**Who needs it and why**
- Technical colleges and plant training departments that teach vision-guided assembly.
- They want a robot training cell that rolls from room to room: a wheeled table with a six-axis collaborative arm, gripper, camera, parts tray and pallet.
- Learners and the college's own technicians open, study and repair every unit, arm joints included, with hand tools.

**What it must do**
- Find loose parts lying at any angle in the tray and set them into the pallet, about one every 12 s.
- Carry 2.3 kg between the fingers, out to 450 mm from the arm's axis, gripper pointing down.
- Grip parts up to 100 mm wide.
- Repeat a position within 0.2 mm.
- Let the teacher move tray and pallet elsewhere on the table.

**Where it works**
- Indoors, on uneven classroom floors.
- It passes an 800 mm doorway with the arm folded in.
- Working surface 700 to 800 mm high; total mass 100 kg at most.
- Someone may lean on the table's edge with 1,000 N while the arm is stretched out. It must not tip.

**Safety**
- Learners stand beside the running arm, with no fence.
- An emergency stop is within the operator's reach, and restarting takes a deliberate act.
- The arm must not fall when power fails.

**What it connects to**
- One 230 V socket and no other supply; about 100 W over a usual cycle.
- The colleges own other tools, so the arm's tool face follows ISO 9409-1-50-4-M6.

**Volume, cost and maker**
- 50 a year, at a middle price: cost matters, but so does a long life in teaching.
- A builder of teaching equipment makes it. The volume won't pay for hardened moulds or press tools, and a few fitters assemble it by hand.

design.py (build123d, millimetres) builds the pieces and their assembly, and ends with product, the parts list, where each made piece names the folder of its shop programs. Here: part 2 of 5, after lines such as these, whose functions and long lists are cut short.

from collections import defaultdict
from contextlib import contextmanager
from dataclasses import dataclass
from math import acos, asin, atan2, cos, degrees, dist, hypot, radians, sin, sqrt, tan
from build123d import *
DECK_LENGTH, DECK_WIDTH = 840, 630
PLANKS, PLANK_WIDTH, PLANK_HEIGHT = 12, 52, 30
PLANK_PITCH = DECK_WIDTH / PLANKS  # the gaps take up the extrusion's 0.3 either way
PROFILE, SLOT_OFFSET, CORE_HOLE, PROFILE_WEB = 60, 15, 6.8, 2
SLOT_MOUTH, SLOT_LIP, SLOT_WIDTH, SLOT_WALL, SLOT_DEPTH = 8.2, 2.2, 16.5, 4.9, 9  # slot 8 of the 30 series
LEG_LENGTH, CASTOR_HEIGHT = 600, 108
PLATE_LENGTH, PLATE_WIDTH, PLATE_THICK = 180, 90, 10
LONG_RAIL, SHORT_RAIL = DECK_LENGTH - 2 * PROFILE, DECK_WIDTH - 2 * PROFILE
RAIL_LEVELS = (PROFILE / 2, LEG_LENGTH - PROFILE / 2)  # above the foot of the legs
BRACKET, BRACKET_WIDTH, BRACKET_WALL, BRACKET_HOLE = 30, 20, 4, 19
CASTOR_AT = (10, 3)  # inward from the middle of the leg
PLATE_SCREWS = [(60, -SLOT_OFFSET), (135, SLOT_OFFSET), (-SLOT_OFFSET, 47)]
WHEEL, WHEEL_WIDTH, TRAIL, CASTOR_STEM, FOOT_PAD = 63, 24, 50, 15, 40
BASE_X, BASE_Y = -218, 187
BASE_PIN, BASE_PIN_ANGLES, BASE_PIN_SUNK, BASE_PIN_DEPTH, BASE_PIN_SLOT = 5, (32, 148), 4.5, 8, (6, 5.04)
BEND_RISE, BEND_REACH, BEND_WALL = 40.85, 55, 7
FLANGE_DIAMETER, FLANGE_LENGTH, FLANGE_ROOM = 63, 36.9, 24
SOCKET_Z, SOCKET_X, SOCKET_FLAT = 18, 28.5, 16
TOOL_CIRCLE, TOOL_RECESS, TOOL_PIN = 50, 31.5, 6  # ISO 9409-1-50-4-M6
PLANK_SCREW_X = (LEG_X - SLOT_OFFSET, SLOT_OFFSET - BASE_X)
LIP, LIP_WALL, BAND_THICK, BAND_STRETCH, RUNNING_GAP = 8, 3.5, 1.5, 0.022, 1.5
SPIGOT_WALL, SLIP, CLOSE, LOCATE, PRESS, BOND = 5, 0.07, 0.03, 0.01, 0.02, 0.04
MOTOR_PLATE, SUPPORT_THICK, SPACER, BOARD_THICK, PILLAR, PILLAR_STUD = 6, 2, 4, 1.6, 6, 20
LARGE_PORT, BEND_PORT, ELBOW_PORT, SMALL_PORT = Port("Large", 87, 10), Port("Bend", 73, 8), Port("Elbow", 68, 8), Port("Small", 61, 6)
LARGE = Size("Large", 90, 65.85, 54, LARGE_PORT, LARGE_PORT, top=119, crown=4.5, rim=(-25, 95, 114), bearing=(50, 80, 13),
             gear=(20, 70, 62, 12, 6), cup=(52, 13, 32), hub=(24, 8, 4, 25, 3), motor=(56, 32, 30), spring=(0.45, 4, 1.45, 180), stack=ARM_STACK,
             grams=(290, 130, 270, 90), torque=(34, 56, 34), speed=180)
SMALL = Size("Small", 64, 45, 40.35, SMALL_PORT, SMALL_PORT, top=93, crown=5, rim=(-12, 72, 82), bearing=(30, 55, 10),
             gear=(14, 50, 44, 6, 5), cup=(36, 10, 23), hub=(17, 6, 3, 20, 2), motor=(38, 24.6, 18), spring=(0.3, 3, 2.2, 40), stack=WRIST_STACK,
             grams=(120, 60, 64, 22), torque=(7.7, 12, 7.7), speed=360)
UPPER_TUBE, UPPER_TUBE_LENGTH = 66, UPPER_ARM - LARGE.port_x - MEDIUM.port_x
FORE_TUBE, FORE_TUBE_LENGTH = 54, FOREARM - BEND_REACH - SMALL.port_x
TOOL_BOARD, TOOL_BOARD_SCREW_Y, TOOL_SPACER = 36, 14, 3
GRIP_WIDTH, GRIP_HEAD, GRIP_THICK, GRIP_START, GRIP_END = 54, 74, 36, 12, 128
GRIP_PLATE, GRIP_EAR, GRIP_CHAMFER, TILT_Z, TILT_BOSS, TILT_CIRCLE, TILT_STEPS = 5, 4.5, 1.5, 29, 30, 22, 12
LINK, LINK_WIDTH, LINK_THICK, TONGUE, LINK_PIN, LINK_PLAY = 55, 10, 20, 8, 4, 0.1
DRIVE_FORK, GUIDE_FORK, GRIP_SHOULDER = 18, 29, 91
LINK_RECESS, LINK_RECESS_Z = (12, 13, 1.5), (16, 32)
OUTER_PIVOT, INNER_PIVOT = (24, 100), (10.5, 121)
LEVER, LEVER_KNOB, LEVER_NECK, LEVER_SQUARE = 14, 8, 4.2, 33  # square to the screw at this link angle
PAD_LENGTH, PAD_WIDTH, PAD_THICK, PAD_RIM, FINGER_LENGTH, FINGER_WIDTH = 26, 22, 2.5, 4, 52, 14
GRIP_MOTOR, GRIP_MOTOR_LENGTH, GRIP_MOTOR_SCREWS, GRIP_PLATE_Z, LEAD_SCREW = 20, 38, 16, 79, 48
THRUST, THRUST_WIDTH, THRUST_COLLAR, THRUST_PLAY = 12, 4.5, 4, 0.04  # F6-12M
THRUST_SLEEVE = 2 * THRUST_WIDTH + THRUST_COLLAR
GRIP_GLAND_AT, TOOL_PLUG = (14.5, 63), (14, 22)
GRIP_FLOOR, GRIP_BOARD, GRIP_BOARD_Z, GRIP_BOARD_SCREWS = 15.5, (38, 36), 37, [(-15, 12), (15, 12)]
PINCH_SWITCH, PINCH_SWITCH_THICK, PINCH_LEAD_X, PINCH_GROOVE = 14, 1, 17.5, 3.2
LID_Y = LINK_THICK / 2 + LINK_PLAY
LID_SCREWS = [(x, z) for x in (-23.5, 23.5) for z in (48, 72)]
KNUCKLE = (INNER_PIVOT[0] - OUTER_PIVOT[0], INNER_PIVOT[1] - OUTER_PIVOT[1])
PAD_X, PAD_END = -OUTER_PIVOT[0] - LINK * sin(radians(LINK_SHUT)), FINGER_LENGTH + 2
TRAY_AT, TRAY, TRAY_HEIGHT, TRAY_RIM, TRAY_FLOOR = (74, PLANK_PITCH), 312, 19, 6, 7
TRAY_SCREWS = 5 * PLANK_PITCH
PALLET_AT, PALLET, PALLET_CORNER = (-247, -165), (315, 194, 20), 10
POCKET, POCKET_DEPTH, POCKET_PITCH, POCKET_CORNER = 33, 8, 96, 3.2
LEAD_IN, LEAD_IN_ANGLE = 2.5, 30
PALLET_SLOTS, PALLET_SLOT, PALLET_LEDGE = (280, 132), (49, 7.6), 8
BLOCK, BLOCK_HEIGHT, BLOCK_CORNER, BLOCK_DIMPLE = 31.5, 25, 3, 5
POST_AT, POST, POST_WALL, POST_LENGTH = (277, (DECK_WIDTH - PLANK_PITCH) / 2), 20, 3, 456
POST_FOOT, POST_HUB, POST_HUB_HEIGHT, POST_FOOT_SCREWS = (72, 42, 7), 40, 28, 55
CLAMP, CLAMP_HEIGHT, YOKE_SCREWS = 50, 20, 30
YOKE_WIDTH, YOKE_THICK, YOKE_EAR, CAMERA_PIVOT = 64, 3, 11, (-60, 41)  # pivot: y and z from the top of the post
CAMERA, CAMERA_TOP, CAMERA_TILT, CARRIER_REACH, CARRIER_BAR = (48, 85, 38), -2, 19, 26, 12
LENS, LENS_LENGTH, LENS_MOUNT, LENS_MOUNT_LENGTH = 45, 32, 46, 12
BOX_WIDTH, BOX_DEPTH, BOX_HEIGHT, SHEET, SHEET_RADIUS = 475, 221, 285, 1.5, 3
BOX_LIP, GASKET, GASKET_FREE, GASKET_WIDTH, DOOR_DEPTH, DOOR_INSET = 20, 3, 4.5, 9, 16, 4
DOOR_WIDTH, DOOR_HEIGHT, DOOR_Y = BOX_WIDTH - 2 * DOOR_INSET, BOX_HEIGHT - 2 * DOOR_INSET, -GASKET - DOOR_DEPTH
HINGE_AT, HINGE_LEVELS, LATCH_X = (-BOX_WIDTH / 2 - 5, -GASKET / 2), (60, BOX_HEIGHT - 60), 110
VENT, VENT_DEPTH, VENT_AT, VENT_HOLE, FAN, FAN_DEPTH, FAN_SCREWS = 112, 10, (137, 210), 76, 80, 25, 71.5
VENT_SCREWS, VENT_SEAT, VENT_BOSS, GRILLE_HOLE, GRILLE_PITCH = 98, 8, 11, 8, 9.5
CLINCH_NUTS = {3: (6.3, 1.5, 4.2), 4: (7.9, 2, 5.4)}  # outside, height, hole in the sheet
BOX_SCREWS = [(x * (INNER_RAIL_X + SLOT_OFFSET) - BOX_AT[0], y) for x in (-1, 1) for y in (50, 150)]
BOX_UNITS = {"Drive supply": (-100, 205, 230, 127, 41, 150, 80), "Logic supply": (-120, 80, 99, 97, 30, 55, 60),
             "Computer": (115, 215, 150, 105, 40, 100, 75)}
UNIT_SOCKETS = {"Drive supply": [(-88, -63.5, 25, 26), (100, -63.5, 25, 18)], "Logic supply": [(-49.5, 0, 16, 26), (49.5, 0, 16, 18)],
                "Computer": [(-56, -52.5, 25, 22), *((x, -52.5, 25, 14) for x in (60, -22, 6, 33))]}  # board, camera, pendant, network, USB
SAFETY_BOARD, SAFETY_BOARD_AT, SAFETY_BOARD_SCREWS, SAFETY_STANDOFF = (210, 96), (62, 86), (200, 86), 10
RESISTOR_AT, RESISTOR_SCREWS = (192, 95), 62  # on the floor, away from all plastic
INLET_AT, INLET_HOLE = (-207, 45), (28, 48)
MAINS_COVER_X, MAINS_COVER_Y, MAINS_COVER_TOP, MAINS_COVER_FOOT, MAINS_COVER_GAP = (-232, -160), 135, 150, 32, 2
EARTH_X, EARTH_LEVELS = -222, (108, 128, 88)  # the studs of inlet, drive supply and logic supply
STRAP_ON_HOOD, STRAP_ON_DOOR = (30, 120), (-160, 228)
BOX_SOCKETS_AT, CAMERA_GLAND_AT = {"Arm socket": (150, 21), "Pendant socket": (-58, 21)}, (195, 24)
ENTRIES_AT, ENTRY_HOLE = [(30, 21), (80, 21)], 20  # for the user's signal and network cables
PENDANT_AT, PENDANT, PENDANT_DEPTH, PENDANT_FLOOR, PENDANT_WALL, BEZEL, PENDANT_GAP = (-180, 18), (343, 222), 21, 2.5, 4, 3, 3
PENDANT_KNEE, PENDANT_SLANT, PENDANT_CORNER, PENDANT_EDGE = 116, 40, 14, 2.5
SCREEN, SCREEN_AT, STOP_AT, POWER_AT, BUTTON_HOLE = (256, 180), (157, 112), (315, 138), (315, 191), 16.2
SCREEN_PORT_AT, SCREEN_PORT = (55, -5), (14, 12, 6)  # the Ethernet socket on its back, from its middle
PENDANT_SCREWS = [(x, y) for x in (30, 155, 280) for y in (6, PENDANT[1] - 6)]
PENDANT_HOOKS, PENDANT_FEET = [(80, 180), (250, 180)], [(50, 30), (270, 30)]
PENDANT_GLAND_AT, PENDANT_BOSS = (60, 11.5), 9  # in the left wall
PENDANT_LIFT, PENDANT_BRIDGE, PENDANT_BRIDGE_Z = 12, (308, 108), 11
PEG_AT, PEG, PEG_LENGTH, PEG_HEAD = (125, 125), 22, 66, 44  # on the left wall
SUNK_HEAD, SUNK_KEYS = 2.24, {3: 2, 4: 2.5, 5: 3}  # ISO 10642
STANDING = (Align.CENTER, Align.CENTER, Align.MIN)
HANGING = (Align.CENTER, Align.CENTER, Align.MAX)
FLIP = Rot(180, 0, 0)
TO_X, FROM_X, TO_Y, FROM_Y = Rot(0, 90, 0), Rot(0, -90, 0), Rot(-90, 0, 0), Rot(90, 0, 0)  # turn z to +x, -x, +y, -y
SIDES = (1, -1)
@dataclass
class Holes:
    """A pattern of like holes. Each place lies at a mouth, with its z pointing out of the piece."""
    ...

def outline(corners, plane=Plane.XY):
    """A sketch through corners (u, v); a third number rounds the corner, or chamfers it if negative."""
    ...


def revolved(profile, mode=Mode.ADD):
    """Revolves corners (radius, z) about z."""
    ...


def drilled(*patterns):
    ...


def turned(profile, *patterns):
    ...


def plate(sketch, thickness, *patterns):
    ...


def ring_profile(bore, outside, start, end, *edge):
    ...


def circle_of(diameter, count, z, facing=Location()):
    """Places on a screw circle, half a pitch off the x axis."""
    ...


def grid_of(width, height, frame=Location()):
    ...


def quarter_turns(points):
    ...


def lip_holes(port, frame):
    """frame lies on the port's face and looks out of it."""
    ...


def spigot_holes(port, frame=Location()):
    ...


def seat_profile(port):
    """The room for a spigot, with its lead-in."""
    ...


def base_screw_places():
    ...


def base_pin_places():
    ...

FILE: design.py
def tube_end(port, z, way):
    """The spigot on a link tube, from its bore round to its shoulder at z."""
    spigot = (port.seat - SLIP) / 2
    return [(port.seat / 2 - SPIGOT_WALL, z + way * LIP, -0.5), (spigot, z + way * LIP, -0.5), (spigot, z)]


def upper_tube_profile():
    r, flare, end = UPPER_TUBE / 2, LARGE.radius - 0.5, UPPER_TUBE_LENGTH
    return [*tube_end(LARGE_PORT, 0, -1), (flare, 0), (flare, 5, 4), (r, 17, 8), (r, end), *tube_end(ELBOW_PORT, end, 1)[::-1],
            (ELBOW_PORT.seat / 2 - SPIGOT_WALL, end - 4), (r - 4, end - 8), (r - 4, 12), (LARGE_PORT.seat / 2 - SPIGOT_WALL, 4)]


def upper_tube_holes():
    return [spigot_holes(LARGE_PORT), spigot_holes(ELBOW_PORT, Pos(0, 0, UPPER_TUBE_LENGTH) * FLIP)]


def make_upper_tube():
    return turned(upper_tube_profile(), *upper_tube_holes())


def forearm_waist():
    r, collar, end = FORE_TUBE / 2, SMALL.radius, FORE_TUBE_LENGTH
    return [(collar, 6), (collar - 2, 8.5), (collar - 2, 13), (r, 17, 4), (r, end - 14, 8), (collar, end - 5)]


def forearm_tube_profile():
    end = FORE_TUBE_LENGTH
    return [*tube_end(SMALL_PORT, 0, -1), (SMALL.radius, 0), *forearm_waist(), (SMALL.radius, end), *tube_end(SMALL_PORT, end, 1)[::-1]]


def forearm_tube_holes():
    return [spigot_holes(SMALL_PORT), spigot_holes(SMALL_PORT, Pos(0, 0, FORE_TUBE_LENGTH) * FLIP)]


def make_forearm_tube():
    return turned(forearm_tube_profile(), *forearm_tube_holes())


def bend_ports():
    return [(BEND_PORT, FLIP), (SMALL_PORT, Pos(BEND_REACH, 0, BEND_RISE) * TO_X)]


def bend_body(wall=0):
    """The elbow between its two lips: round sections fanned through a quarter turn."""
    first, last, steps = BEND_PORT.lip / 2 + 1, SMALL_PORT.lip / 2 + 1, 6
    with BuildPart() as body:
        for k in range(steps + 1):
            turn = radians(90 * k / steps)
            outer, inner = (Vector(s * first + (BEND_REACH - LIP - s * first) * (1 - cos(turn)), 0, LIP + (BEND_RISE - LIP - s * last) * sin(turn)) for s in (-1, 1))
            with BuildSketch(Plane((inner + outer) / 2, x_dir=inner - outer, z_dir=(inner - outer).cross(Vector(0, 1, 0)))):
                Circle((inner - outer).length / 2 - wall)
        loft()
    return body.part


def elbow_bend_holes():
    return [lip_holes(port, frame) for port, frame in bend_ports()]


def make_elbow_bend():
    with BuildPart() as piece:
        add(bend_body())
        add(bend_body(BEND_WALL), mode=Mode.SUBTRACT)
        for port, frame in bend_ports():
            seat = turned(seat_profile(port))
            with Locations(frame):
                Cylinder(port.lip / 2, LIP, align=HANGING)
                add(seat, mode=Mode.SUBTRACT)
        drilled(*elbow_bend_holes())
    return piece.part


def tool_flange_profile():
    r, lip, seat = FLANGE_DIAMETER / 2, SMALL_PORT.lip / 2, SMALL_PORT.seat / 2
    return [(seat, 0, -0.4), (lip, 0), (lip, LIP), (r, LIP), (r, FLANGE_LENGTH, -1.5), (TOOL_RECESS / 2, FLANGE_LENGTH, -0.5),
            (TOOL_RECESS / 2, FLANGE_LENGTH - 6), (0, FLANGE_LENGTH - 6), (0, FLANGE_ROOM), (seat - 2, FLANGE_ROOM), (seat - 2, LIP + 0.3), (seat, LIP + 0.3)]


def tool_socket_place():
    return Pos(SOCKET_X, 0, SOCKET_Z) * TO_X


def tool_board_places(z):
    return [Pos(0, y * TOOL_BOARD_SCREW_Y, z) for y in SIDES]


def tool_flange_holes():
    return [Holes(circle_of(TOOL_CIRCLE, 4, FLANGE_LENGTH), 6, 10.2, thread=8.6),
            Holes([Pos(TOOL_CIRCLE / 2, 0, FLANGE_LENGTH)], TOOL_PIN, 7, reamed=True),
            Holes([p * FLIP for p in tool_board_places(FLANGE_ROOM)], 2.5, 5, thread=4.2),
            Holes([tool_socket_place()], 8, 7, thread=6, pitch=0.5), lip_holes(SMALL_PORT, FLIP)]


def make_tool_flange():
    with BuildPart() as piece:
        revolved(tool_flange_profile())
        with Locations(tool_socket_place()):
            Box(SOCKET_FLAT, FLANGE_DIAMETER, 5, align=STANDING, mode=Mode.SUBTRACT)
        drilled(*tool_flange_holes())
    return piece.part


def make_tool_board():
    return turned(ring_profile(7, TOOL_BOARD, 0, BOARD_THICK), Holes(tool_board_places(BOARD_THICK), 2.7, BOARD_THICK))


def make_tool_socket():
    """IEC 61076-2-104, M8 x 1."""
    return turned([(0, -4), (4, -4), (4, 0), (5.5, 0), (5.5, 2), (4, 2), (4, 7), (3, 7), (3, 1), (0, 1)])


def make_tool_plug():
    """The angled plug of the gripper's lead, which leaves toward the fingers"""
    height, reach = TOOL_PLUG
    with BuildPart() as piece:
        revolved([(4, 2.5), (5.5, 2.5, -0.4), (5.5, 9, -0.4), (4.5, 9), (4.5, height + 4.5, 1.5), (0, height + 4.5), (0, 7), (4, 7)])
        with Locations(Pos(0, 0, height) * FROM_X):
            Cone(4, 3, reach, align=STANDING)
    return piece.part


# ======== Gripper ========

def side_plane(y):
    """For sketches in x and z at this y; they extrude toward -y."""
    return Plane.XZ.offset(-y)


def tilt_places(x, offsets=((0, 0),)):
    return [Pos(side * x, y, TILT_Z + z) * facing for side, facing in ((1, TO_X), (-1, FROM_X)) for y, z in offsets]


def index_offsets(count):
    return [(TILT_CIRCLE / 2 * sin(radians(k * 360 / count)), TILT_CIRCLE / 2 * cos(radians(k * 360 / count))) for k in range(count)]


def gripper_bracket_holes():
    outside = GRIP_WIDTH / 2 + GRIP_EAR
    return [Holes(circle_of(TOOL_CIRCLE, 4, 0, FLIP), 6.6, GRIP_PLATE + 0.5),
            Holes([Pos(TOOL_CIRCLE / 2, 0, 0) * FLIP], TOOL_PIN - PRESS, GRIP_PLATE + 0.5, reamed=True),
            Holes(tilt_places(outside), 5.5, GRIP_EAR + 0.5), Holes(tilt_places(outside, index_offsets(TILT_STEPS)), 3.4, GRIP_EAR + 0.5)]


def make_gripper_bracket():
    width = GRIP_WIDTH + 2 * GRIP_EAR
    with BuildPart() as piece:
        with BuildSketch(Plane.YZ):
            Rectangle(TILT_BOSS, TILT_Z, align=(Align.CENTER, Align.MIN))
            with Locations((0, TILT_Z)):
                Circle(TILT_BOSS / 2)
        extrude(amount=width / 2, both=True)
        with Locations((0, 0, GRIP_PLATE)):
            Box(GRIP_WIDTH + LINK_PLAY, TILT_BOSS, 2 * TILT_Z, align=STANDING, mode=Mode.SUBTRACT)
        extrude(outline([(x * width / 2, y * 24, -8) for x, y in quarter_turns([(1, 1)])]), GRIP_PLATE)
        Cylinder((TOOL_RECESS - SLIP) / 2, 3, align=HANGING)
        chamfer(piece.edges().sort_by(Axis.Z)[0], 0.4)
        drilled(*gripper_bracket_holes())
    return piece.part


def mirrored(half):
    return half + [(-u, *rest) for u, *rest in reversed(half)]


def gripper_outline(y):
    waist, head = GRIP_WIDTH / 2, GRIP_HEAD / 2
    return outline(mirrored([(waist, GRIP_START, 3), (waist, 76, 10), (head, 90, 8), (head, 104, 10), (16, GRIP_END, 8)]), side_plane(y))


def pivot_places(y, facing):
    return [Pos(side * x, y, z) * facing for side in SIDES for x, z in (OUTER_PIVOT, INNER_PIVOT)]


def gripper_board_place():
    return Pos(0, 2 - GRIP_FLOOR, GRIP_BOARD_Z) * TO_Y


def gripper_gland_place():
    return Pos(GRIP_GLAND_AT[0], -GRIP_THICK / 2, GRIP_GLAND_AT[1]) * FROM_Y


def gripper_body_holes():
    return [Holes([Pos(x, LID_Y, z) * TO_Y for x, z in LID_SCREWS], 3, 9, thread=7),
            Holes(pivot_places(-LID_Y, TO_Y), LINK_PIN - PRESS, GRIP_THICK / 2 - LID_Y + 1.5, reamed=True),
            Holes([gripper_board_place() * Pos(x, y) for x, y in GRIP_BOARD_SCREWS], 2.5, 7, thread=6),
            Holes(tilt_places(GRIP_WIDTH / 2), 5, 10.5, thread=9), Holes(tilt_places(GRIP_WIDTH / 2, index_offsets(2)), 3, 5.5, thread=4.5),
            Holes([gripper_gland_place()], 8, 10, thread=8)]


def make_gripper_body():
    room = GRIP_WIDTH / 2 - 7
    with BuildPart() as piece:
        extrude(gripper_outline(LID_Y), LID_Y + GRIP_THICK / 2)
        chamfer(piece.faces().sort_by(Axis.Y)[0].edges(), GRIP_CHAMFER)
        # Rooms for motor and board, the motor's plate, and the levers
        for start, end, depth in ((GRIP_START + 4, GRIP_PLATE_Z - 4, GRIP_FLOOR - 2), (GRIP_BOARD_Z - 8, GRIP_BOARD_Z + 19, GRIP_FLOOR)):
            extrude(outline(mirrored([(room, start, 4.5), (room, end, 4.5)]), side_plane(LID_Y)), LID_Y + depth, mode=Mode.SUBTRACT)
        levers = [(11, GRIP_PLATE_Z - 10), (11, 84), (22, 84, 4), (22, GRIP_SHOULDER), (GRIP_HEAD, GRIP_SHOULDER), (GRIP_HEAD, GRIP_END + 5)]
        extrude(outline(mirrored(levers), side_plane(LID_Y)), 2 * LID_Y, mode=Mode.SUBTRACT)
        with BuildSketch(side_plane(LID_Y)):
            with Locations((0, GRIP_PLATE_Z + 1.5)):
                SlotOverall(34, 3.1)
        extrude(amount=14, mode=Mode.SUBTRACT)
        with BuildSketch(side_plane(LID_Y)):  # grooves for the pinch switches' leads
            with Locations(*[(side * PINCH_LEAD_X, GRIP_PLATE_Z) for side in SIDES]):
                SlotCenterToCenter(16, PINCH_GROOVE, rotation=90)
        extrude(amount=PINCH_GROOVE, mode=Mode.SUBTRACT)
        drilled(*gripper_body_holes())
    return piece.part


def gripper_lid_holes():
    return [Holes([Pos(x, GRIP_THICK / 2, z) * TO_Y for x, z in LID_SCREWS], 3.4, 9),
            Holes(pivot_places(GRIP_THICK / 2, TO_Y), LINK_PIN + 0.1, 9.5, reamed=True)]


def make_gripper_lid():
    with BuildPart() as piece:
        extrude(gripper_outline(GRIP_THICK / 2), GRIP_THICK / 2 - LID_Y)
        chamfer(piece.faces().sort_by(Axis.Y)[-1].edges(), GRIP_CHAMFER)
        extrude(outline(mirrored([(19, GRIP_START + 4, 4.5), (19, GRIP_PLATE_Z - 1, 4.5)]), side_plane(GRIP_FLOOR)), GRIP_FLOOR - LID_Y, mode=Mode.SUBTRACT)
        drilled(*gripper_lid_holes())
    return piece.part


def gripper_motor_screws(z):
    return [Pos(x * GRIP_MOTOR_SCREWS / 2, 0, z) for x in SIDES]


def gripper_motor_plate_holes():
    return [Holes([Pos(0, 0, 3)], 7, 3.5), Holes(gripper_motor_screws(3), 2.2, 3.5)]


def make_gripper_motor_plate():
    """Drops into a groove of the body and takes the grip's thrust from the front bearing"""
    shape = outline(mirrored([(10.8, -LID_Y + 0.1), (10.8, LID_Y - 13.9), (15.3, LID_Y - 13.9), (15.3, LID_Y - 0.1)]))
    return plate(shape, 3, *gripper_motor_plate_holes())


def thrust_sleeve_profile():
    """Stands between motor and plate, round the two thrust bearings"""
    return ring_profile(THRUST + 0.1, GRIP_MOTOR, 0, THRUST_SLEEVE, -0.2)


def thrust_sleeve_holes():
    return [Holes(gripper_motor_screws(THRUST_SLEEVE), 2.2, THRUST_SLEEVE + 0.5)]


def make_thrust_sleeve():
    return turned(thrust_sleeve_profile(), *thrust_sleeve_holes())


def thrust_collar_profile():
    """Pinned to the lead screw between the bearings, with less end play than the gear motor's own shaft"""
    half = (THRUST_COLLAR - THRUST_PLAY) / 2
    return ring_profile(6 + CLOSE, THRUST - 0.5, -half, half, -0.2)


def thrust_collar_holes():
    return [Holes([Pos(THRUST / 2 - 0.25, 0) * TO_X], 2 - PRESS, THRUST + 1, reamed=True)]


def make_thrust_collar():
    return turned(thrust_collar_profile(), *thrust_collar_holes())


def make_thrust_bearing_seat():
    """The standing washer with the ball cage"""
    return turned(ring_profile(6.2, THRUST, 0, THRUST_WIDTH - 1.5, -0.2))


def make_thrust_bearing_washer():
    return turned(ring_profile(6, THRUST - 0.2, THRUST_WIDTH - 1.47, THRUST_WIDTH, -0.2))


def make_shoulder_cover():
    """Shuts the gap under a drive link's root. It rides on a pinch switch, which a finger caught above it presses."""
    edge, sole = GRIP_HEAD / 2 - 0.5, GRIP_SHOULDER + PINCH_SWITCH_THICK
    with BuildPart() as piece:
        extrude(outline([(edge - 7, sole), (edge, sole), (edge, GRIP_SHOULDER + 8.5, 0.5), (edge - 7, GRIP_SHOULDER + 5.3)], Plane.XZ),
                LINK_THICK / 2 - 0.2, both=True)
    return piece.part


def make_pinch_switch():
    with BuildPart() as piece:
        with Locations(((GRIP_HEAD - PINCH_SWITCH) / 2 - 0.5, 0, GRIP_SHOULDER)):
            Box(PINCH_SWITCH, LINK_THICK - 1, PINCH_SWITCH_THICK, align=STANDING)
    return piece.part


def link_holes():
    return [Holes([Pos(0, LINK_THICK / 2, z) * TO_Y for z in (0, LINK)], LINK_PIN + 0.1, LINK_THICK + 1.5, reamed=True)]


def link(lever):
    with BuildPart() as piece:
        with BuildSketch(Plane.XZ):
            with Locations((0, LINK / 2)):
                SlotCenterToCenter(LINK, LINK_WIDTH, rotation=90)
            if lever:  # its knob lies in the nut's jaws
                with Locations(Rot(0, 0, LEVER_SQUARE) * Pos(-LEVER, 0)):
                    Circle(LEVER_KNOB / 2)
                    Rectangle(LEVER, LEVER_NECK, align=(Align.MIN, Align.CENTER))
                offset(amount=2.6)
                offset(amount=-2.6)
        extrude(amount=LINK_THICK / 2, both=True)
        with Locations((0, 0, LINK + LINK_WIDTH / 2 - (DRIVE_FORK if lever else GUIDE_FORK))):
            Box(2 * LINK_WIDTH, TONGUE + 2 * LINK_PLAY, LINK, align=STANDING, mode=Mode.SUBTRACT)
        if lever:
            with BuildSketch(Plane.YZ.offset(LINK_WIDTH / 2)):
                with Locations(*[(0, z) for z in LINK_RECESS_Z]):
                    RectangleRounded(*LINK_RECESS[:2], 1.6)
            extrude(amount=-LINK_RECESS[2], mode=Mode.SUBTRACT)
        drilled(*link_holes())
    return piece.part


def make_drive_link():
    return link(lever=True)


def make_guide_link():
    return link(lever=False)


def fingertip_holes():
    return [Holes([Pos(x, TONGUE / 2, z) * TO_Y for x, z in ((0, 0), KNUCKLE)], LINK_PIN - PRESS, TONGUE + 1.5, reamed=True)]


def make_fingertip():
    face, root = PAD_X + PAD_THICK, PAD_END - PAD_LENGTH
    with BuildPart() as piece:
        with BuildSketch(Plane.XZ):
            SlotCenterPoint((KNUCKLE[0] / 2, KNUCKLE[1] / 2), KNUCKLE, LINK_WIDTH)
            Polygon((face, KNUCKLE[1]), (face + 7, KNUCKLE[1]), (face + 7, root), (face, root), align=None)
        extrude(amount=TONGUE / 2, both=True)
        extrude(outline([(face, root), (face + 7, root), (face + 4, FINGER_LENGTH, 2), (face, FINGER_LENGTH)], Plane.XZ), FINGER_WIDTH / 2, both=True)
        drilled(*fingertip_holes())
    return piece.part


def pad_sketch():
    return outline([(x * PAD_LENGTH / 2, y * PAD_WIDTH / 2, 3) for x, y in quarter_turns([(1, 1)])])


def make_finger_pad():
    return plate(pad_sketch(), PAD_THICK)


def make_finger_rim():
    """Backs the pad's edges, and cushions the sides and the end of the fingertip."""
    with BuildPart() as piece:
        with BuildSketch():
            add(pad_sketch())
            with Locations((FINGER_LENGTH - PAD_END + 0.1, 0)):
                Rectangle(PAD_LENGTH, FINGER_WIDTH + 0.2, mode=Mode.SUBTRACT)
        extrude(amount=PAD_RIM)
    return piece.part


def gripper_nut_holes():
    return [Holes([Pos(0, 0, 7)], 6, 18, thread=16)]


def make_gripper_nut():
    jaw = LEVER_KNOB / 2 + 0.03
    shape = outline(mirrored([(14, -7), (14, -jaw), (5, -jaw, 2.6), (5, jaw, 2.6), (14, jaw), (14, 7)]), side_plane(LINK_THICK / 2))
    return plate(shape, LINK_THICK, *gripper_nut_holes())


def make_gripper_motor():
    return turned([(0, -GRIP_MOTOR_LENGTH), (GRIP_MOTOR / 2, -GRIP_MOTOR_LENGTH, -1), (GRIP_MOTOR / 2, 0), (2.05, 0), (2.05, -10), (0, -10)],
                  Holes(gripper_motor_screws(0), 2, 5))


def make_lead_screw():
    """The slot in its tip takes a screwdriver between the fingers, to open them without power."""
    with BuildPart() as piece:
        revolved([(0, -9.9), (2, -9.9), (2, 0.2), (3, 0.2), (3, LEAD_SCREW, -0.5), (0, LEAD_SCREW)])
        with Locations((0, 0, LEAD_SCREW)):
            Box(1, 6, 1.6, align=HANGING, mode=Mode.SUBTRACT)
        drilled(Holes([Pos(3, 0, THRUST_SLEEVE / 2) * TO_X], 2, 6))
    return piece.part


def make_gripper_board():
    shape = outline([(x * GRIP_BOARD[0] / 2, y * GRIP_BOARD[1] / 2, 3) for x, y in quarter_turns([(1, 1)])])
    return plate(shape, BOARD_THICK, Holes([Pos(x, y, BOARD_THICK) for x, y in GRIP_BOARD_SCREWS], 2.7, BOARD_THICK))


# ======== Table ========

def slot_corners(middle, face):
    """A T-slot in a face that looks along +v, from right to left."""
    half = [(SLOT_MOUTH / 2, 0), (SLOT_MOUTH / 2, SLOT_LIP), (SLOT_WIDTH / 2, SLOT_LIP), (SLOT_WIDTH / 2, SLOT_WALL), (SLOT_MOUTH / 2, SLOT_DEPTH)]
    return [(middle + u, face - depth) for u, depth in mirrored(half)]


def profile_section():
    half, core = PROFILE / 2, 2 * SLOT_OFFSET + SLOT_DEPTH - PROFILE / 2
    rib = SLOT_OFFSET - SLOT_WIDTH / 2 - PROFILE_WEB
    with BuildSketch() as section:
        add(outline(quarter_turns([(half, half), *slot_corners(SLOT_OFFSET, half), *slot_corners(-SLOT_OFFSET, half)])))
        fillet(section.vertices().sort_by_distance((0, 0, 0))[-4:], 2)
        add(outline(quarter_turns([(core, core), *mirrored([(core, 20), (rib, 24.2)])])), mode=Mode.SUBTRACT)
        with GridLocations(2 * SLOT_OFFSET, 2 * SLOT_OFFSET, 2, 2):
            Circle(CORE_HOLE / 2, mode=Mode.SUBTRACT)
    return section.sketch


def connector_places(level):
    """On a leg's two inner faces, where a rail's screws stand in the slots; z looks into the leg."""
    return ([Pos(PROFILE / 2, k * SLOT_OFFSET, level - k * SLOT_OFFSET) * FROM_X for k in SIDES],
            [Pos(k * SLOT_OFFSET, PROFILE / 2, level - k * SLOT_OFFSET) * FROM_Y for k in SIDES])


def leg_holes():
    """Holes for the key that tightens the rails' screws, and the thread for the corner plate"""
    keys = [p * Pos(0, 0, PROFILE - SLOT_DEPTH) for level in RAIL_LEVELS for face in connector_places(level) for p in face]
    return [Holes(keys, 6.5, PROFILE - 2 * SLOT_DEPTH + 1), Holes([Pos(-SLOT_OFFSET, -SLOT_OFFSET) * FLIP], 8, 24, thread=20)]


def make_leg():
    return plate(profile_section(), LEG_LENGTH, *leg_holes())


def rail_holes(length):
    ends = [p for frame in (Pos(0, 0, length / 2), FLIP * Pos(0, 0, length / 2)) for p in grid_of(2 * SLOT_OFFSET, 2 * SLOT_OFFSET, frame)]
    edge_plank = [Pos((PROFILE - PLANK_PITCH) / 2, PROFILE / 2, z * PLANK_SCREW_X[1]) * TO_Y for z in SIDES]
    return [Holes(ends, 8, 24, thread=20)] + [Holes(edge_plank, 4, 9, thread=7.5)] * (length == LONG_RAIL)


def rail(length):
    with BuildPart() as piece:
        extrude(profile_section(), length / 2, both=True)
        drilled(*rail_holes(length))
    return piece.part


def make_long_rail():
    return rail(LONG_RAIL)


def make_short_rail():
    return rail(SHORT_RAIL)


def make_inner_rail():
    with BuildPart() as piece:
        extrude(profile_section(), SHORT_RAIL / 2, both=True)
    return piece.part


def plank_section():
    side, top = PLANK_WIDTH / 2, PLANK_HEIGHT / 2
    edge = [(side, -top, 1), *[(v, -u) for u, v in slot_corners(0, side)], (side, top, 1)]
    skin, inner, roof = top - PROFILE_WEB, side - SLOT_DEPTH - PROFILE_WEB, top - SLOT_DEPTH - 3
    chamber = [(5.5, -skin), (inner, -skin), (inner, skin), (SLOT_WIDTH / 2 + PROFILE_WEB, skin), (SLOT_WIDTH / 2 + PROFILE_WEB, 9.2), (5.5, 4.5)]
    with BuildSketch() as section:
        add(outline(mirrored(edge + slot_corners(0, top)[:5])))
        for hollow in (chamber, [(-u, v) for u, v in chamber], mirrored([(3.5, -skin), (3.5, roof)])):
            add(outline(hollow), mode=Mode.SUBTRACT)
    return section.sketch


def plank_y(k):
    return (k + 0.5) * PLANK_PITCH - DECK_WIDTH / 2


def plank_under(y):
    return int((y + DECK_WIDTH / 2) // PLANK_PITCH)


def base_planks():
    return sorted({plank_under(BASE_Y + p.position.Y) for p in base_screw_places()})


def plank_holes(k):
    """Screw holes in the floor of the slot, and those for the arm's base"""
    own = [Pos(side * x, 0, PLANK_HEIGHT / 2 - SLOT_DEPTH) for side in SIDES for x in PLANK_SCREW_X]
    screws, pins = ([Pos(BASE_X + p.position.X, BASE_Y + p.position.Y - plank_y(k), PLANK_HEIGHT / 2) for p in spots if plank_under(BASE_Y + p.position.Y) == k]
                    for spots in (base_screw_places(), base_pin_places()))
    patterns = [Holes(own, 4.5, PLANK_HEIGHT - SLOT_DEPTH + 1), Holes(screws, 6.6, PLANK_HEIGHT + 1), Holes(pins, BASE_PIN - PRESS, BASE_PIN_SUNK + 4, reamed=True)]
    return [holes for holes in patterns if holes.places]


def plank(k):
    with BuildPart() as piece:
        extrude(Plane.YZ * plank_section(), DECK_LENGTH / 2, both=True)
        drilled(*plank_holes(k))
    return piece.part


def make_plank():
    return plank(0)


def make_front_base_plank():
    return plank(base_planks()[0])


def make_rear_base_plank():
    return plank(base_planks()[1])

def corner_plate_holes():
    return [Holes([Pos(*at, PLATE_THICK) for at in PLATE_SCREWS], 6.6, PLATE_THICK + 1),
            Holes([Pos(*CASTOR_AT, PLATE_THICK)], 10, PLATE_THICK + 7, thread=PLATE_THICK + 4)]


def make_corner_plate():
    with BuildPart() as piece:
        with BuildSketch():
            with Locations((-PROFILE / 2, -PROFILE / 2)):
                RectangleRounded(PLATE_LENGTH, PLATE_WIDTH, 3, align=Align.MIN)
            with Locations((-SLOT_OFFSET, -SLOT_OFFSET)):
                Circle(4.5, mode=Mode.SUBTRACT)
        extrude(amount=PLATE_THICK)
        drilled(*corner_plate_holes())
    return piece.part


def make_angle_bracket():
    with BuildPart() as piece:
        extrude(outline([(0, 0), (BRACKET, 0), (BRACKET, BRACKET_WALL), (BRACKET_WALL, BRACKET), (0, BRACKET)], Plane.XZ), BRACKET_WIDTH / 2, both=True)
        with Locations((BRACKET_WALL, 0, BRACKET_WALL)):
            Box(BRACKET, BRACKET_WIDTH - 5, BRACKET, align=(Align.MIN, Align.CENTER, Align.MIN), mode=Mode.SUBTRACT)
        drilled(Holes([p * Pos(0, 0, BRACKET_WALL) for p in bracket_places()], 6.6, BRACKET_WALL))
    return piece.part


def bracket_places():
    return [Pos(BRACKET_HOLE, 0, 0), Pos(0, 0, BRACKET_HOLE) * TO_X]


def slot_nut(thread):
    """A hammer nut, locked across a slot that runs along x in the face z = 0."""
    neck, wing = SLOT_MOUTH / 2 - 0.1, SLOT_WIDTH / 2 - 0.3
    with BuildPart() as piece:
        revolved([(thread / 2, -0.6), (neck, -0.6), (neck, -SLOT_LIP), (wing, -SLOT_LIP), (wing, -SLOT_WALL), (wing - 2, -SLOT_WALL - 2),
                  (thread / 2, -SLOT_WALL - 2)])
        Box(2 * neck - 0.1, SLOT_WIDTH, 2 * SLOT_DEPTH, mode=Mode.INTERSECT)
    return piece.part


def make_castor_stem():
    """With the levelling foot and its handwheel in the swivel axis. The foot is drawn on the floor, level with the wheel"""
    pad, floor = FOOT_PAD / 2, -CASTOR_HEIGHT
    return turned([(0, CASTOR_STEM), (5, CASTOR_STEM, -0.8), (5, 0), (20, 0), (22, -6), (6, -6), (6, -16.2), (9, -16.2), (9, -62), (16, -62), (16, -70),
                   (9, -70), (9, floor + 14), (pad, floor + 8), (pad, floor, -1.5), (0, floor)])


def make_castor_fork():
    axle, cheek = WHEEL / 2 - CASTOR_HEIGHT, WHEEL_WIDTH / 2 + 1.5
    with BuildPart() as piece:
        extrude(outline([(-16, -15), (TRAIL - 10, -15), (TRAIL + 14, axle - 11, 11), (TRAIL - 10, axle - 11, 11)], Plane.XZ), cheek + 2.5, both=True)
        with Locations((0, 0, -15)):
            Box(2 * WHEEL, 2 * cheek, CASTOR_HEIGHT, align=HANGING, mode=Mode.SUBTRACT)
        revolved([(6.1, -6.1), (24, -6.1, 3), (24, -16.1), (6.1, -16.1)])
        with Locations(Pos(TRAIL, 0, axle) * TO_Y):
            Cylinder(4, 2 * cheek)
            with Locations((0, 0, cheek + 3.5), (0, 0, -cheek - 3.5)):
                Cylinder(6.5, 3)
    return piece.part


def make_castor_wheel():
    half = [(4.05, WHEEL_WIDTH / 2 + 1.3), (9, WHEEL_WIDTH / 2 + 1.3), (11, WHEEL_WIDTH / 2 - 2), (WHEEL / 2 - 9, WHEEL_WIDTH / 2 - 2),
            (WHEEL / 2 - 8, WHEEL_WIDTH / 2), (WHEEL / 2, WHEEL_WIDTH / 2, 5)]
    return turned(half + [(r, -z, *rest) for r, z, *rest in reversed(half)])


# ======== Tray, pallet and blocks ========

def tray_holes():
    return [Holes(grid_of(TRAY_SCREWS, TRAY_SCREWS, Pos(0, 0, TRAY_FLOOR)), 4.5, TRAY_FLOOR + 0.5, sink=4 * SUNK_HEAD)]


def make_tray():
    with BuildPart() as piece:
        with BuildSketch():
            RectangleRounded(TRAY, TRAY, 2)
        extrude(amount=TRAY_HEIGHT)
        with BuildSketch(Plane.XY.offset(TRAY_FLOOR)):
            RectangleRounded(TRAY - 2 * TRAY_RIM, TRAY - 2 * TRAY_RIM, 4.5)  # round inside corners
        extrude(amount=TRAY_HEIGHT, mode=Mode.SUBTRACT)
        drilled(*tray_holes())
    return piece.part


def make_pallet():
    length, width, height = PALLET
    with BuildPart() as piece:
        with BuildSketch():
            RectangleRounded(length, width, PALLET_CORNER)
            with GridLocations(*PALLET_SLOTS, 2, 2):
                SlotCenterToCenter(PALLET_SLOT[0] - PALLET_SLOT[1], 4.5, rotation=90, mode=Mode.SUBTRACT)
        extrude(amount=height)
        with BuildSketch(Plane.XY.offset(PALLET_LEDGE)):  # a ledge for the screw heads
            with GridLocations(*PALLET_SLOTS, 2, 2):
                SlotOverall(*PALLET_SLOT, rotation=90)
        with BuildSketch(Plane.XY.offset(height - POCKET_DEPTH)):
            with GridLocations(POCKET_PITCH, POCKET_PITCH, 3, 2):
                RectangleRounded(POCKET, POCKET, POCKET_CORNER)
        extrude(amount=height, mode=Mode.SUBTRACT)
        with BuildSketch(Plane.XY.offset(height - LEAD_IN)):
            with GridLocations(POCKET_PITCH, POCKET_PITCH, 3, 2):
                RectangleRounded(POCKET, POCKET, POCKET_CORNER)
        extrude(amount=LEAD_IN + 1, taper=-LEAD_IN_ANGLE, mode=Mode.SUBTRACT)
    return piece.part


def block_holes():
    return [Holes([Pos(0, 0, BLOCK_HEIGHT)], BLOCK_DIMPLE, 0.5)]


def make_block():
    with BuildPart() as piece:
        with BuildSketch():
            RectangleRounded(BLOCK, BLOCK, BLOCK_CORNER)
        extrude(amount=BLOCK_HEIGHT)
        chamfer(piece.faces().filter_by(Axis.Z).edges(), 1)
        drilled(*block_holes())
    return piece.part


# ======== Camera stand ========

def post_set_screws():
    return [Rot(0, 0, angle) * Pos(POST_HUB / 2, 0, 18) * TO_X for angle in (-50, -140)]


def post_foot_holes():
    return [Holes([Pos(x * POST_FOOT_SCREWS / 2, 0, POST_FOOT[2]) for x in SIDES], 6.6, POST_FOOT[2] + 0.5), Holes(post_set_screws(), 5, 14, thread=12.5)]


def make_post_foot():
    with BuildPart() as piece:
        with BuildSketch():
            RectangleRounded(*POST_FOOT[:2], 8)
        extrude(amount=POST_FOOT[2])
        Cylinder(POST_HUB / 2, POST_HUB_HEIGHT, align=STANDING)
        Cylinder(POST / 2 + 0.15, POST_HUB_HEIGHT, align=STANDING, mode=Mode.SUBTRACT)
        drilled(*post_foot_holes())
    return piece.part


def make_post():
    return turned(ring_profile(POST - 2 * POST_WALL, POST, 0, POST_LENGTH))


def make_post_plug():
    shank = POST / 2 - POST_WALL + 0.04
    return turned([(0, -11), (shank, -11, -1), (shank, 0), (POST / 2, 0), (POST / 2, 2, 1), (0, 2)])


def yoke_screw_places(y):
    return [Pos(x * YOKE_SCREWS / 2, y, -CLAMP_HEIGHT / 2) * FROM_Y for x in SIDES]


def pinch_place(x):
    return Pos(x, 17, -CLAMP_HEIGHT / 2) * FROM_X


def post_clamp_holes():
    return [Holes([pinch_place(-CLAMP / 2)], 9.5, 13, flat=True), Holes([pinch_place(-12)], 5.5, 11), Holes([pinch_place(1.6)], 5, 16, thread=13.5),
            Holes(yoke_screw_places(-CLAMP / 2), 5, 13, thread=10.5)]


def make_post_clamp():
    with BuildPart() as piece:
        with BuildSketch():
            RectangleRounded(CLAMP, CLAMP, 2)
            Circle(POST / 2 + 0.02, mode=Mode.SUBTRACT)
            Rectangle(3.2, CLAMP, align=(Align.CENTER, Align.MIN), mode=Mode.SUBTRACT)
        extrude(amount=-CLAMP_HEIGHT)
        drilled(*post_clamp_holes())
    return piece.part


def channel_section(width, depth, thickness, radius, plane):
    """A bent U that opens toward -v, its outer back on v = 0."""
    inner = width / 2 - thickness
    return outline([*mirrored([(width / 2, -depth), (width / 2, 0, radius + thickness)]),
                    *mirrored([(-inner, -depth), (-inner, -thickness, radius)])], plane)


def yoke_ear_corners():
    """Side view of the yoke, in y and z."""
    back, (y, z) = -CLAMP / 2, CAMERA_PIVOT
    return [(back, -CLAMP_HEIGHT), (back, 4), (back - 8, 4), (y + YOKE_EAR - 2, z + YOKE_EAR, 8), (y - YOKE_EAR - 2, z + YOKE_EAR, 8), (back - 24, -CLAMP_HEIGHT, 4)]


def make_camera_yoke():
    with BuildPart() as piece:
        extrude(channel_section(YOKE_WIDTH, 60, YOKE_THICK, YOKE_THICK, Plane((0, -CLAMP / 2, 0))), 60, both=True)
        extrude(outline(yoke_ear_corners(), Plane.YZ), YOKE_WIDTH, both=True, mode=Mode.INTERSECT)
        drilled(Holes(yoke_screw_places(-CLAMP / 2 - YOKE_THICK), 5.5, YOKE_THICK), Holes([Pos(YOKE_WIDTH / 2, *CAMERA_PIVOT) * TO_X], 5.5, YOKE_WIDTH))
    return piece.part


def camera_screw_places(y):
    return [Pos(x * 15, y, -CARRIER_BAR) * TO_Y for x in SIDES]


def carrier_end_places(x):
    return [Pos(x, 0, 0) * TO_X, Pos(-x, 0, 0) * FROM_X]


def camera_carrier_holes():
    return [Holes(carrier_end_places(YOKE_WIDTH / 2 - YOKE_THICK), 5, 13, thread=10.5), Holes(camera_screw_places(4 - CARRIER_REACH), 4.5, 4.5)]


def make_camera_carrier():
    """Tilts between the yoke's ears; two screws clamp it there."""
    r = CARRIER_BAR / 2
    with BuildPart() as piece:
        extrude(outline([(r, r, r - 0.5), (-CARRIER_REACH, r), (-CARRIER_REACH, -3 * r), (4 - CARRIER_REACH, -3 * r), (4 - CARRIER_REACH, 1, 4.2), (-r - 4, 1, 4.2),
                         (-r + 2, -r, 3), (r, -r, r - 0.5)], Plane.YZ),
                YOKE_WIDTH / 2 - YOKE_THICK, both=True)
        drilled(*camera_carrier_holes())
    return piece.part


def make_camera():
    width, length, height = CAMERA
    middle = (0, -CARRIER_REACH - length / 2, CAMERA_TOP - height / 2)
    with BuildPart() as piece:
        with Locations(middle):
            Box(width, length, height)
        chamfer(piece.edges().filter_by(Axis.Z).group_by(Axis.Y)[0], 4)
        chamfer(piece.faces().sort_by(Axis.Z)[-1].edges(), 1.5)
        with Locations(Pos(middle)):
            with Locations((width / 2, -8, -2), (-width / 2, -8, -2)):
                Box(2, 44, 14, mode=Mode.SUBTRACT)
            with Locations((0, -length / 2, -2)):
                Box(28, 2, 14, mode=Mode.SUBTRACT)
            with Locations(*grid_of(width - 12, length - 14, Pos(0, 0, height / 2 - 1.5))):  # the cover's screws
                Cylinder(2.4, 1.5, align=STANDING, mode=Mode.SUBTRACT)
                Cylinder(1.9, 1.1, align=STANDING)
        with BuildSketch(Plane(Pos(middle) * Pos(0, 0, height / 2 - 9))):  # its seam
            Rectangle(width + 1, length + 1)
            RectangleRounded(width - 1, length - 1, 7, mode=Mode.SUBTRACT)
        extrude(amount=0.6, mode=Mode.SUBTRACT)
        drilled(Holes(camera_screw_places(-CARRIER_REACH), 4, 8))
    return piece.part


def make_lens_mount():
    """The camera's bottom plate with its C-mount."""
    width, length, _ = CAMERA
    with BuildPart() as piece:
        with BuildSketch():
            with Locations((0, (length - LENS_MOUNT) / 2 - 2)):
                RectangleRounded(width - 1, length - 1, 7)
        extrude(amount=-2)
        revolved([(0, 0), (LENS_MOUNT / 2, 0), (LENS_MOUNT / 2, -LENS_MOUNT_LENGTH), (12.7, -LENS_MOUNT_LENGTH), (12.7, -6), (0, -6)])
    return piece.part


def make_lens():
    return turned([(0, 4), (12.7, 4), (12.7, 0), (LENS / 2, 0), (LENS / 2, -LENS_LENGTH, -2), (LENS / 2 - 5, -LENS_LENGTH), (LENS / 2 - 7, 3 - LENS_LENGTH),
                   (0, 3 - LENS_LENGTH)])


# ======== Control box and pendant ========

def back_wall(x, z):
    """A place on the inside of the box's back wall, looking at the door."""
    return Pos(x, BOX_DEPTH - SHEET, z) * FROM_Y


def vent_places():
    return [Pos(side * BOX_WIDTH / 2, *VENT_AT) * Rot(0, 0, side * 90) * FROM_Y for side in SIDES]


def pendant_place():
    """The lower left corner of the pendant's back, looking at the user."""
    return Pos(PENDANT_AT[0], DOOR_Y - PENDANT_GAP, PENDANT_AT[1]) * FROM_Y


def earth_places():
    """Each earth wire has a stud of its own: three on the back wall, then the door strap's two."""
    return [*(back_wall(EARTH_X, z) for z in EARTH_LEVELS), Pos(SHEET - BOX_WIDTH / 2, *STRAP_ON_HOOD) * TO_X,
            Pos(STRAP_ON_DOOR[0], DOOR_Y + SHEET, STRAP_ON_DOOR[1]) * TO_Y]


def latch_places():
    """Behind the pendant. The lower cam points down; the upper one points up, and keeps the shut door from being lifted off its pins."""
    return [Pos(LATCH_X, DOOR_Y, z) * FROM_Y * Rot(0, 0, 180 * k) for k, z in enumerate(HINGE_LEVELS)]


def peg_place():
    return Pos(-BOX_WIDTH / 2, *PEG_AT) * Rot(0, 0, -90) * FROM_Y


def grille_places():
    """Holes in staggered rows, which back the filter mat and keep fingers from the fan"""
    spots = [Pos(GRILLE_PITCH * (k + row / 2), GRILLE_PITCH * row * sin(radians(60))) for row in range(-4, 5) for k in range(-4, 5)]
    return [p for p in spots if p.position.length < (FAN - GRILLE_HOLE) / 2]


def box_hood_holes():
    vents = vent_places()
    return [Holes([vent * p for vent in vents for p in grille_places()], GRILLE_HOLE, SHEET, flat=True),
            Holes([p for vent in vents for p in grid_of(VENT_SCREWS, VENT_SCREWS, vent)], CLINCH_NUTS[3][2], SHEET),
            Holes(grid_of(FAN_SCREWS, FAN_SCREWS, vents[0]), 4.5, SHEET), Holes(earth_places()[3:4], 4, SHEET), Holes([peg_place()], 6.6, SHEET)]


def make_box_hood():
    section = channel_section(BOX_WIDTH, BOX_HEIGHT, SHEET, SHEET_RADIUS, Plane(Pos(0, BOX_DEPTH, BOX_HEIGHT) * FROM_Y))
    return plate(section, BOX_DEPTH, *box_hood_holes())


def box_opening(y):
    """The inside of the hood, seen from the front."""
    return outline(mirrored([(BOX_WIDTH / 2 - SHEET, 0), (BOX_WIDTH / 2 - SHEET, BOX_HEIGHT - SHEET, SHEET_RADIUS)]), side_plane(y))


def resistor_place():
    return Pos(*RESISTOR_AT, SHEET) * Rot(0, 0, 90)


def safety_board_screws(frame):
    across, up = SAFETY_BOARD_SCREWS
    return [frame * Pos(x * across / 2, y * up / 2) for x in (-1, 0, 1) for y in SIDES]


def resistor_screw_places():
    return [Pos(x * RESISTOR_SCREWS / 2, 0) for x in SIDES]


def mains_cover_screws(z):
    return [Pos(x + side * 16, MAINS_COVER_Y - MAINS_COVER_FOOT + 7, z) for side, x in zip(SIDES, MAINS_COVER_X)]


def box_pan_holes():
    units = [p for x, z, *_, across, up in BOX_UNITS.values() for p in grid_of(across, up, back_wall(x, z))]
    return [Holes([Pos(x, y, SHEET) for x, y in BOX_SCREWS], 6.6, SHEET),
            Holes(units + [resistor_place() * p for p in resistor_screw_places()], 4.5, SHEET),
            Holes(safety_board_screws(back_wall(*SAFETY_BOARD_AT)), 4.2, SHEET), Holes(earth_places()[:3], 4, SHEET),
            Holes([back_wall(*at) for at in BOX_SOCKETS_AT.values()], 16.2, SHEET), Holes([back_wall(*CAMERA_GLAND_AT)], 12.3, SHEET),
            Holes([back_wall(*at) for at in ENTRIES_AT], ENTRY_HOLE, SHEET), Holes(mains_cover_screws(SHEET), CLINCH_NUTS[4][2], SHEET)]


def make_box_pan():
    with BuildPart() as piece:
        extrude(outline([(SHEET, 0), (BOX_DEPTH, 0, SHEET_RADIUS + SHEET), (BOX_DEPTH, BOX_HEIGHT), (BOX_DEPTH - SHEET, BOX_HEIGHT),
                         (BOX_DEPTH - SHEET, SHEET, SHEET_RADIUS), (SHEET, SHEET)], Plane.YZ), BOX_WIDTH / 2, both=True)
        extrude(box_opening(BOX_DEPTH), BOX_DEPTH, mode=Mode.INTERSECT)
        with Locations(back_wall(*INLET_AT)):
            Box(*INLET_HOLE, 4 * SHEET, mode=Mode.SUBTRACT)
        drilled(*box_pan_holes())
    return piece.part


def mains_cover_holes():
    return [Holes(mains_cover_screws(2 * SHEET), 4.5, SHEET)]


def supply_notches():
    """Where the supplies pass through the mains cover: x, z, width, height, depth."""
    supplies = (BOX_UNITS[name] for name in ("Drive supply", "Logic supply"))
    return [(x, z, width + 2 * MAINS_COVER_GAP, height + 2 * MAINS_COVER_GAP, depth + MAINS_COVER_GAP) for x, z, width, height, depth, *_ in supplies]


def make_mains_cover():
    """Shuts the inlet, the supplies' mains terminals and all 230 V wires off from the user's side of the box. Its screws earth it"""
    (left, right), front, top, corner = MAINS_COVER_X, MAINS_COVER_Y, MAINS_COVER_TOP, SHEET_RADIUS + SHEET
    toe, back, inner = front - MAINS_COVER_FOOT, BOX_DEPTH - SHEET - MAINS_COVER_GAP, front + SHEET
    with BuildPart() as piece:
        extrude(outline([(toe, SHEET), (inner, SHEET, corner), (inner, top - SHEET, SHEET_RADIUS), (back, top - SHEET), (back, top), (front, top, corner),
                         (front, 2 * SHEET, SHEET_RADIUS), (toe, 2 * SHEET)], Plane.YZ.offset(left)), right - corner - left)
        extrude(outline([(left, front), (right, front, corner), (right, back), (right - SHEET, back), (right - SHEET, inner, SHEET_RADIUS), (left, inner)],
                        Plane.XY.offset(SHEET + corner)), top - SHEET - 2 * corner)
        for x, z, *size in supply_notches():
            with Locations(back_wall(x, z)):
                Box(*size, align=STANDING, mode=Mode.SUBTRACT)
        drilled(*mains_cover_holes())
    return piece.part


def make_box_frame():
    with BuildPart() as piece:
        extrude(box_opening(SHEET), SHEET)
        extrude(outline(mirrored([(BOX_WIDTH / 2 - BOX_LIP, BOX_LIP, 8), (BOX_WIDTH / 2 - BOX_LIP, BOX_HEIGHT - BOX_LIP, 8)]), side_plane(SHEET)), SHEET,
                mode=Mode.SUBTRACT)
    return piece.part


def make_door_gasket():
    """Cushions the door of the vented box. The door's rim sinks a third of the way in; it is drawn unsqueezed"""
    with BuildPart() as piece:
        with BuildSketch(side_plane(0)):
            with Locations((0, BOX_HEIGHT / 2)):
                for more, mode in ((GASKET_WIDTH - SHEET, Mode.ADD), (-GASKET_WIDTH - SHEET, Mode.SUBTRACT)):
                    RectangleRounded(DOOR_WIDTH + more, DOOR_HEIGHT + more, SHEET_RADIUS + SHEET, mode=mode)
        extrude(amount=GASKET_FREE)
    return piece.part


def door_holes():
    skin = pendant_place() * Pos(0, 0, -PENDANT_GAP)
    return [Holes([skin * Pos(at) for at in PENDANT_HOOKS], 4.5, SHEET), Holes(latch_places(), 16.2, SHEET), Holes(earth_places()[4:], 4, SHEET)]


def make_door():
    middle, corner = Pos(0, DOOR_Y, BOX_HEIGHT / 2), SHEET_RADIUS + SHEET
    with BuildPart() as piece:
        extrude(channel_section(DOOR_WIDTH, DOOR_DEPTH, SHEET, SHEET_RADIUS, Plane(middle * Rot(0, 0, 180))), DOOR_HEIGHT / 2 - corner, both=True)
        extrude(channel_section(DOOR_HEIGHT, DOOR_DEPTH, SHEET, SHEET_RADIUS, Plane(middle * TO_X * Rot(0, 0, 180))), DOOR_WIDTH / 2 - corner, both=True)
        drilled(*door_holes())
    return piece.part


def cable_peg_profile():
    """The pendant's cable hangs on it in a coil"""
    return [(0, 0), (PEG / 2, 0, -0.5), (PEG / 2, PEG_LENGTH, 3), (PEG_HEAD / 2, PEG_LENGTH, -1), (PEG_HEAD / 2, PEG_LENGTH + 4, -1), (0, PEG_LENGTH + 4)]


def cable_peg_holes():
    return [Holes([FLIP], 6, 14, thread=11)]


def make_cable_peg():
    return turned(cable_peg_profile(), *cable_peg_holes())


def make_vent_cover():
    with BuildPart() as piece:
        with BuildSketch():
            RectangleRounded(VENT, VENT, 5)
        extrude(amount=VENT_DEPTH)
        chamfer(piece.faces().sort_by(Axis.Z)[-1].edges(), 1.5)
        with BuildSketch():
            RectangleRounded(VENT - 5, VENT - 5, 3)
            with GridLocations(VENT_SCREWS, VENT_SCREWS, 2, 2):
                RectangleRounded(VENT_BOSS, VENT_BOSS, 0.8, mode=Mode.SUBTRACT)
        extrude(amount=VENT_DEPTH - 2, mode=Mode.SUBTRACT)
        with BuildSketch():
            with GridLocations(0, 8, 1, 11):
                SlotOverall(58, 4.5)
        extrude(amount=VENT_DEPTH, mode=Mode.SUBTRACT)
        wells = grid_of(VENT_SCREWS, VENT_SCREWS, Pos(0, 0, VENT_DEPTH))  # it is unscrewed from outside to change the mat
        drilled(Holes(wells, 6.4, VENT_DEPTH - VENT_SEAT, flat=True), Holes(wells, 3.5, VENT_DEPTH, flat=True))
    return piece.part


def make_filter_mat():
    """Lies between the cover's bosses, dented by the fan's screws"""
    with BuildPart() as piece:
        Box(VENT_SCREWS - VENT_BOSS, VENT - 5, VENT_DEPTH - 2, align=STANDING)
        drilled(Holes(grid_of(FAN_SCREWS, FAN_SCREWS, FLIP), 8, 2.2, flat=True))
    return piece.part


def pendant_outline(inset=0, z=0):
    width, height = PENDANT
    with BuildSketch(Plane.XY.offset(z)) as sketch:
        add(outline([(0, 0, PENDANT_CORNER), (width - PENDANT_SLANT, 0, PENDANT_CORNER), (width, PENDANT_KNEE, 2 * PENDANT_CORNER),
                     (width, height, PENDANT_CORNER), (0, height, PENDANT_CORNER)]))
        if inset:
            offset(amount=-inset)
    return sketch.sketch


def pendant_gland_place():
    return Pos(0, *PENDANT_GLAND_AT) * FROM_X


def pendant_shell_holes():
    backs = [Pos(at) * FLIP for at in PENDANT_SCREWS]
    tie = [Pos(PENDANT_BRIDGE) * Pos(side * 6.5, 0) * FLIP for side in SIDES]
    return [Holes(backs, 6.2, 4, flat=True), Holes(backs, 3.4, PENDANT_DEPTH + 0.5), Holes(tie, 4, PENDANT_FLOOR + 0.5),
            Holes([pendant_gland_place()], 12, PENDANT_BOSS + 7, thread=PENDANT_BOSS + 3.5, pitch=1.5)]


def make_pendant_shell():
    with BuildPart() as piece:
        extrude(pendant_outline(), PENDANT_DEPTH)
        chamfer(piece.faces().sort_by(Axis.Z)[0].edges(), PENDANT_EDGE)
        with BuildSketch(Plane.XY.offset(PENDANT_FLOOR)) as room:
            add(pendant_outline(PENDANT_WALL))
            with Locations(*[Pos(x, y) * Rot(0, 0, 90 if y > PENDANT_KNEE else -90) for x, y in PENDANT_SCREWS]):
                Circle(6, mode=Mode.SUBTRACT)
            walls = room.vertices().group_by(Axis.Y)
            fillet([v for v in walls[0] + walls[-1] if any(abs(v.X - x) < 6 for x, _ in PENDANT_SCREWS)], 4.2)
            with Locations((0, PENDANT_GLAND_AT[0])):  # a boss for the gland
                Trapezoid(70, 2 * PENDANT_BOSS, 40, rotation=-90, mode=Mode.SUBTRACT)
            fillet([v for v in room.vertices() if dist((v.X, v.Y), (0, PENDANT_GLAND_AT[0])) < 30], 4.2)
        extrude(amount=PENDANT_DEPTH, mode=Mode.SUBTRACT)
        with Locations(PENDANT_BRIDGE):  # the wires are tied down on this bridge
            Box(8, 8, PENDANT_BRIDGE_Z, align=STANDING)
        with BuildSketch():  # keyholes
            with Locations(*[(x, y - PENDANT_LIFT / 2) for x, y in PENDANT_HOOKS]):
                SlotCenterToCenter(PENDANT_LIFT, 7.2, rotation=90)
            with Locations(*[(x, y - PENDANT_LIFT) for x, y in PENDANT_HOOKS]):
                Circle(6.5)
        extrude(amount=PENDANT_FLOOR, mode=Mode.SUBTRACT)
        drilled(*pendant_shell_holes())
    return piece.part


def pendant_bezel_holes():
    return [Holes([Pos(*at, BEZEL) for at in PENDANT_SCREWS], 3, BEZEL + 2, thread=BEZEL + 1)]


def make_pendant_bezel():
    with BuildPart() as piece:
        with BuildSketch():
            add(pendant_outline(1))
            with Locations(SCREEN_AT):
                Rectangle(*SCREEN, mode=Mode.SUBTRACT)
            with Locations(STOP_AT, POWER_AT):
                Circle(BUTTON_HOLE / 2, mode=Mode.SUBTRACT)
        extrude(amount=BEZEL)
        drilled(*pendant_bezel_holes())
    return piece.part


def pendant_stud_profile():
    neck = PENDANT_GAP + PENDANT_FLOOR + 0.2
    return [(0, 0), (6, 0), (6, PENDANT_GAP), (3.5, PENDANT_GAP), (3.5, neck), (6, neck), (6, neck + 2, -0.5), (0, neck + 2)]


def pendant_stud_holes():
    return [Holes([FLIP], 4, 11, thread=9.5)]


def make_pendant_stud():
    return turned(pendant_stud_profile(), *pendant_stud_holes())


def make_safety_board():
    shape = outline([(x * SAFETY_BOARD[0] / 2, y * SAFETY_BOARD[1] / 2, 2) for x, y in quarter_turns([(1, 1)])])
    return plate(shape, BOARD_THICK, Holes(safety_board_screws(Pos(0, 0, BOARD_THICK)), 3.2, BOARD_THICK))


def make_screen():
    with BuildPart() as piece:
        Box(SCREEN[0] + 8, SCREEN[1] + 8, 8, align=HANGING)
        Box(SCREEN[0] - 0.6, SCREEN[1] - 0.6, BEZEL - 1, align=STANDING)
        with Locations((*SCREEN_PORT_AT, -8)):
            Box(*SCREEN_PORT, align=(Align.MIN, Align.CENTER, Align.MAX))
    return piece.part


def make_stop_button():
    return turned([(0, -12), (8, -12), (8, 0), (11, 0), (11, 6), (8, 6), (8, 11), (16, 11, 1), (16, 21, 4), (0, 23)])


def make_power_button():
    return turned([(0, -12), (8, -12), (8, 0), (10, 0), (10, 4, -1), (7, 4), (7, 5.5, 1), (0, 5.5)])


def socket_place(x, y, z):
    """The mouth of a unit's socket, looking down or sideways."""
    return Pos(x, y, z) * Rot(0, 0, 0 if y else 90 * x / abs(x)) * FROM_Y


def box_unit(name):
    *_, width, height, depth, across, up = BOX_UNITS[name]
    with BuildPart() as piece:
        Box(width, height, depth, align=STANDING)
        with Locations((0, 0, depth)):
            with GridLocations(8, 0, int(width // 8) - 2, 1):
                Box(4, height - 20, 4, mode=Mode.SUBTRACT)
        for *at, span in UNIT_SOCKETS[name]:
            with Locations(socket_place(*at)):
                Box(span + 3, 17, 1.5, align=STANDING)
                Box(span, 14, 1.5, align=STANDING, mode=Mode.SUBTRACT)
        drilled(Holes(grid_of(across, up, FLIP), 4, 6))
    return piece.part


def make_brake_resistor():
    with BuildPart() as piece:
        Box(RESISTOR_SCREWS + 10, 30, 6, align=STANDING)
        Box(RESISTOR_SCREWS - 12, 22, 18, align=STANDING)
        drilled(Holes([p * FLIP for p in resistor_screw_places()], 4, 6))
    return piece.part


def make_fan():
    with BuildPart() as piece:
        with BuildSketch():
            RectangleRounded(FAN, FAN, 4)
            Circle(VENT_HOLE / 2, mode=Mode.SUBTRACT)
            Circle(16)
            with PolarLocations(VENT_HOLE / 3, 7):
                Rectangle(VENT_HOLE / 3 + 1, 7)
        extrude(amount=FAN_DEPTH)
        drilled(Holes(grid_of(FAN_SCREWS, FAN_SCREWS, FLIP), 4.4, FAN_DEPTH))
    return piece.part
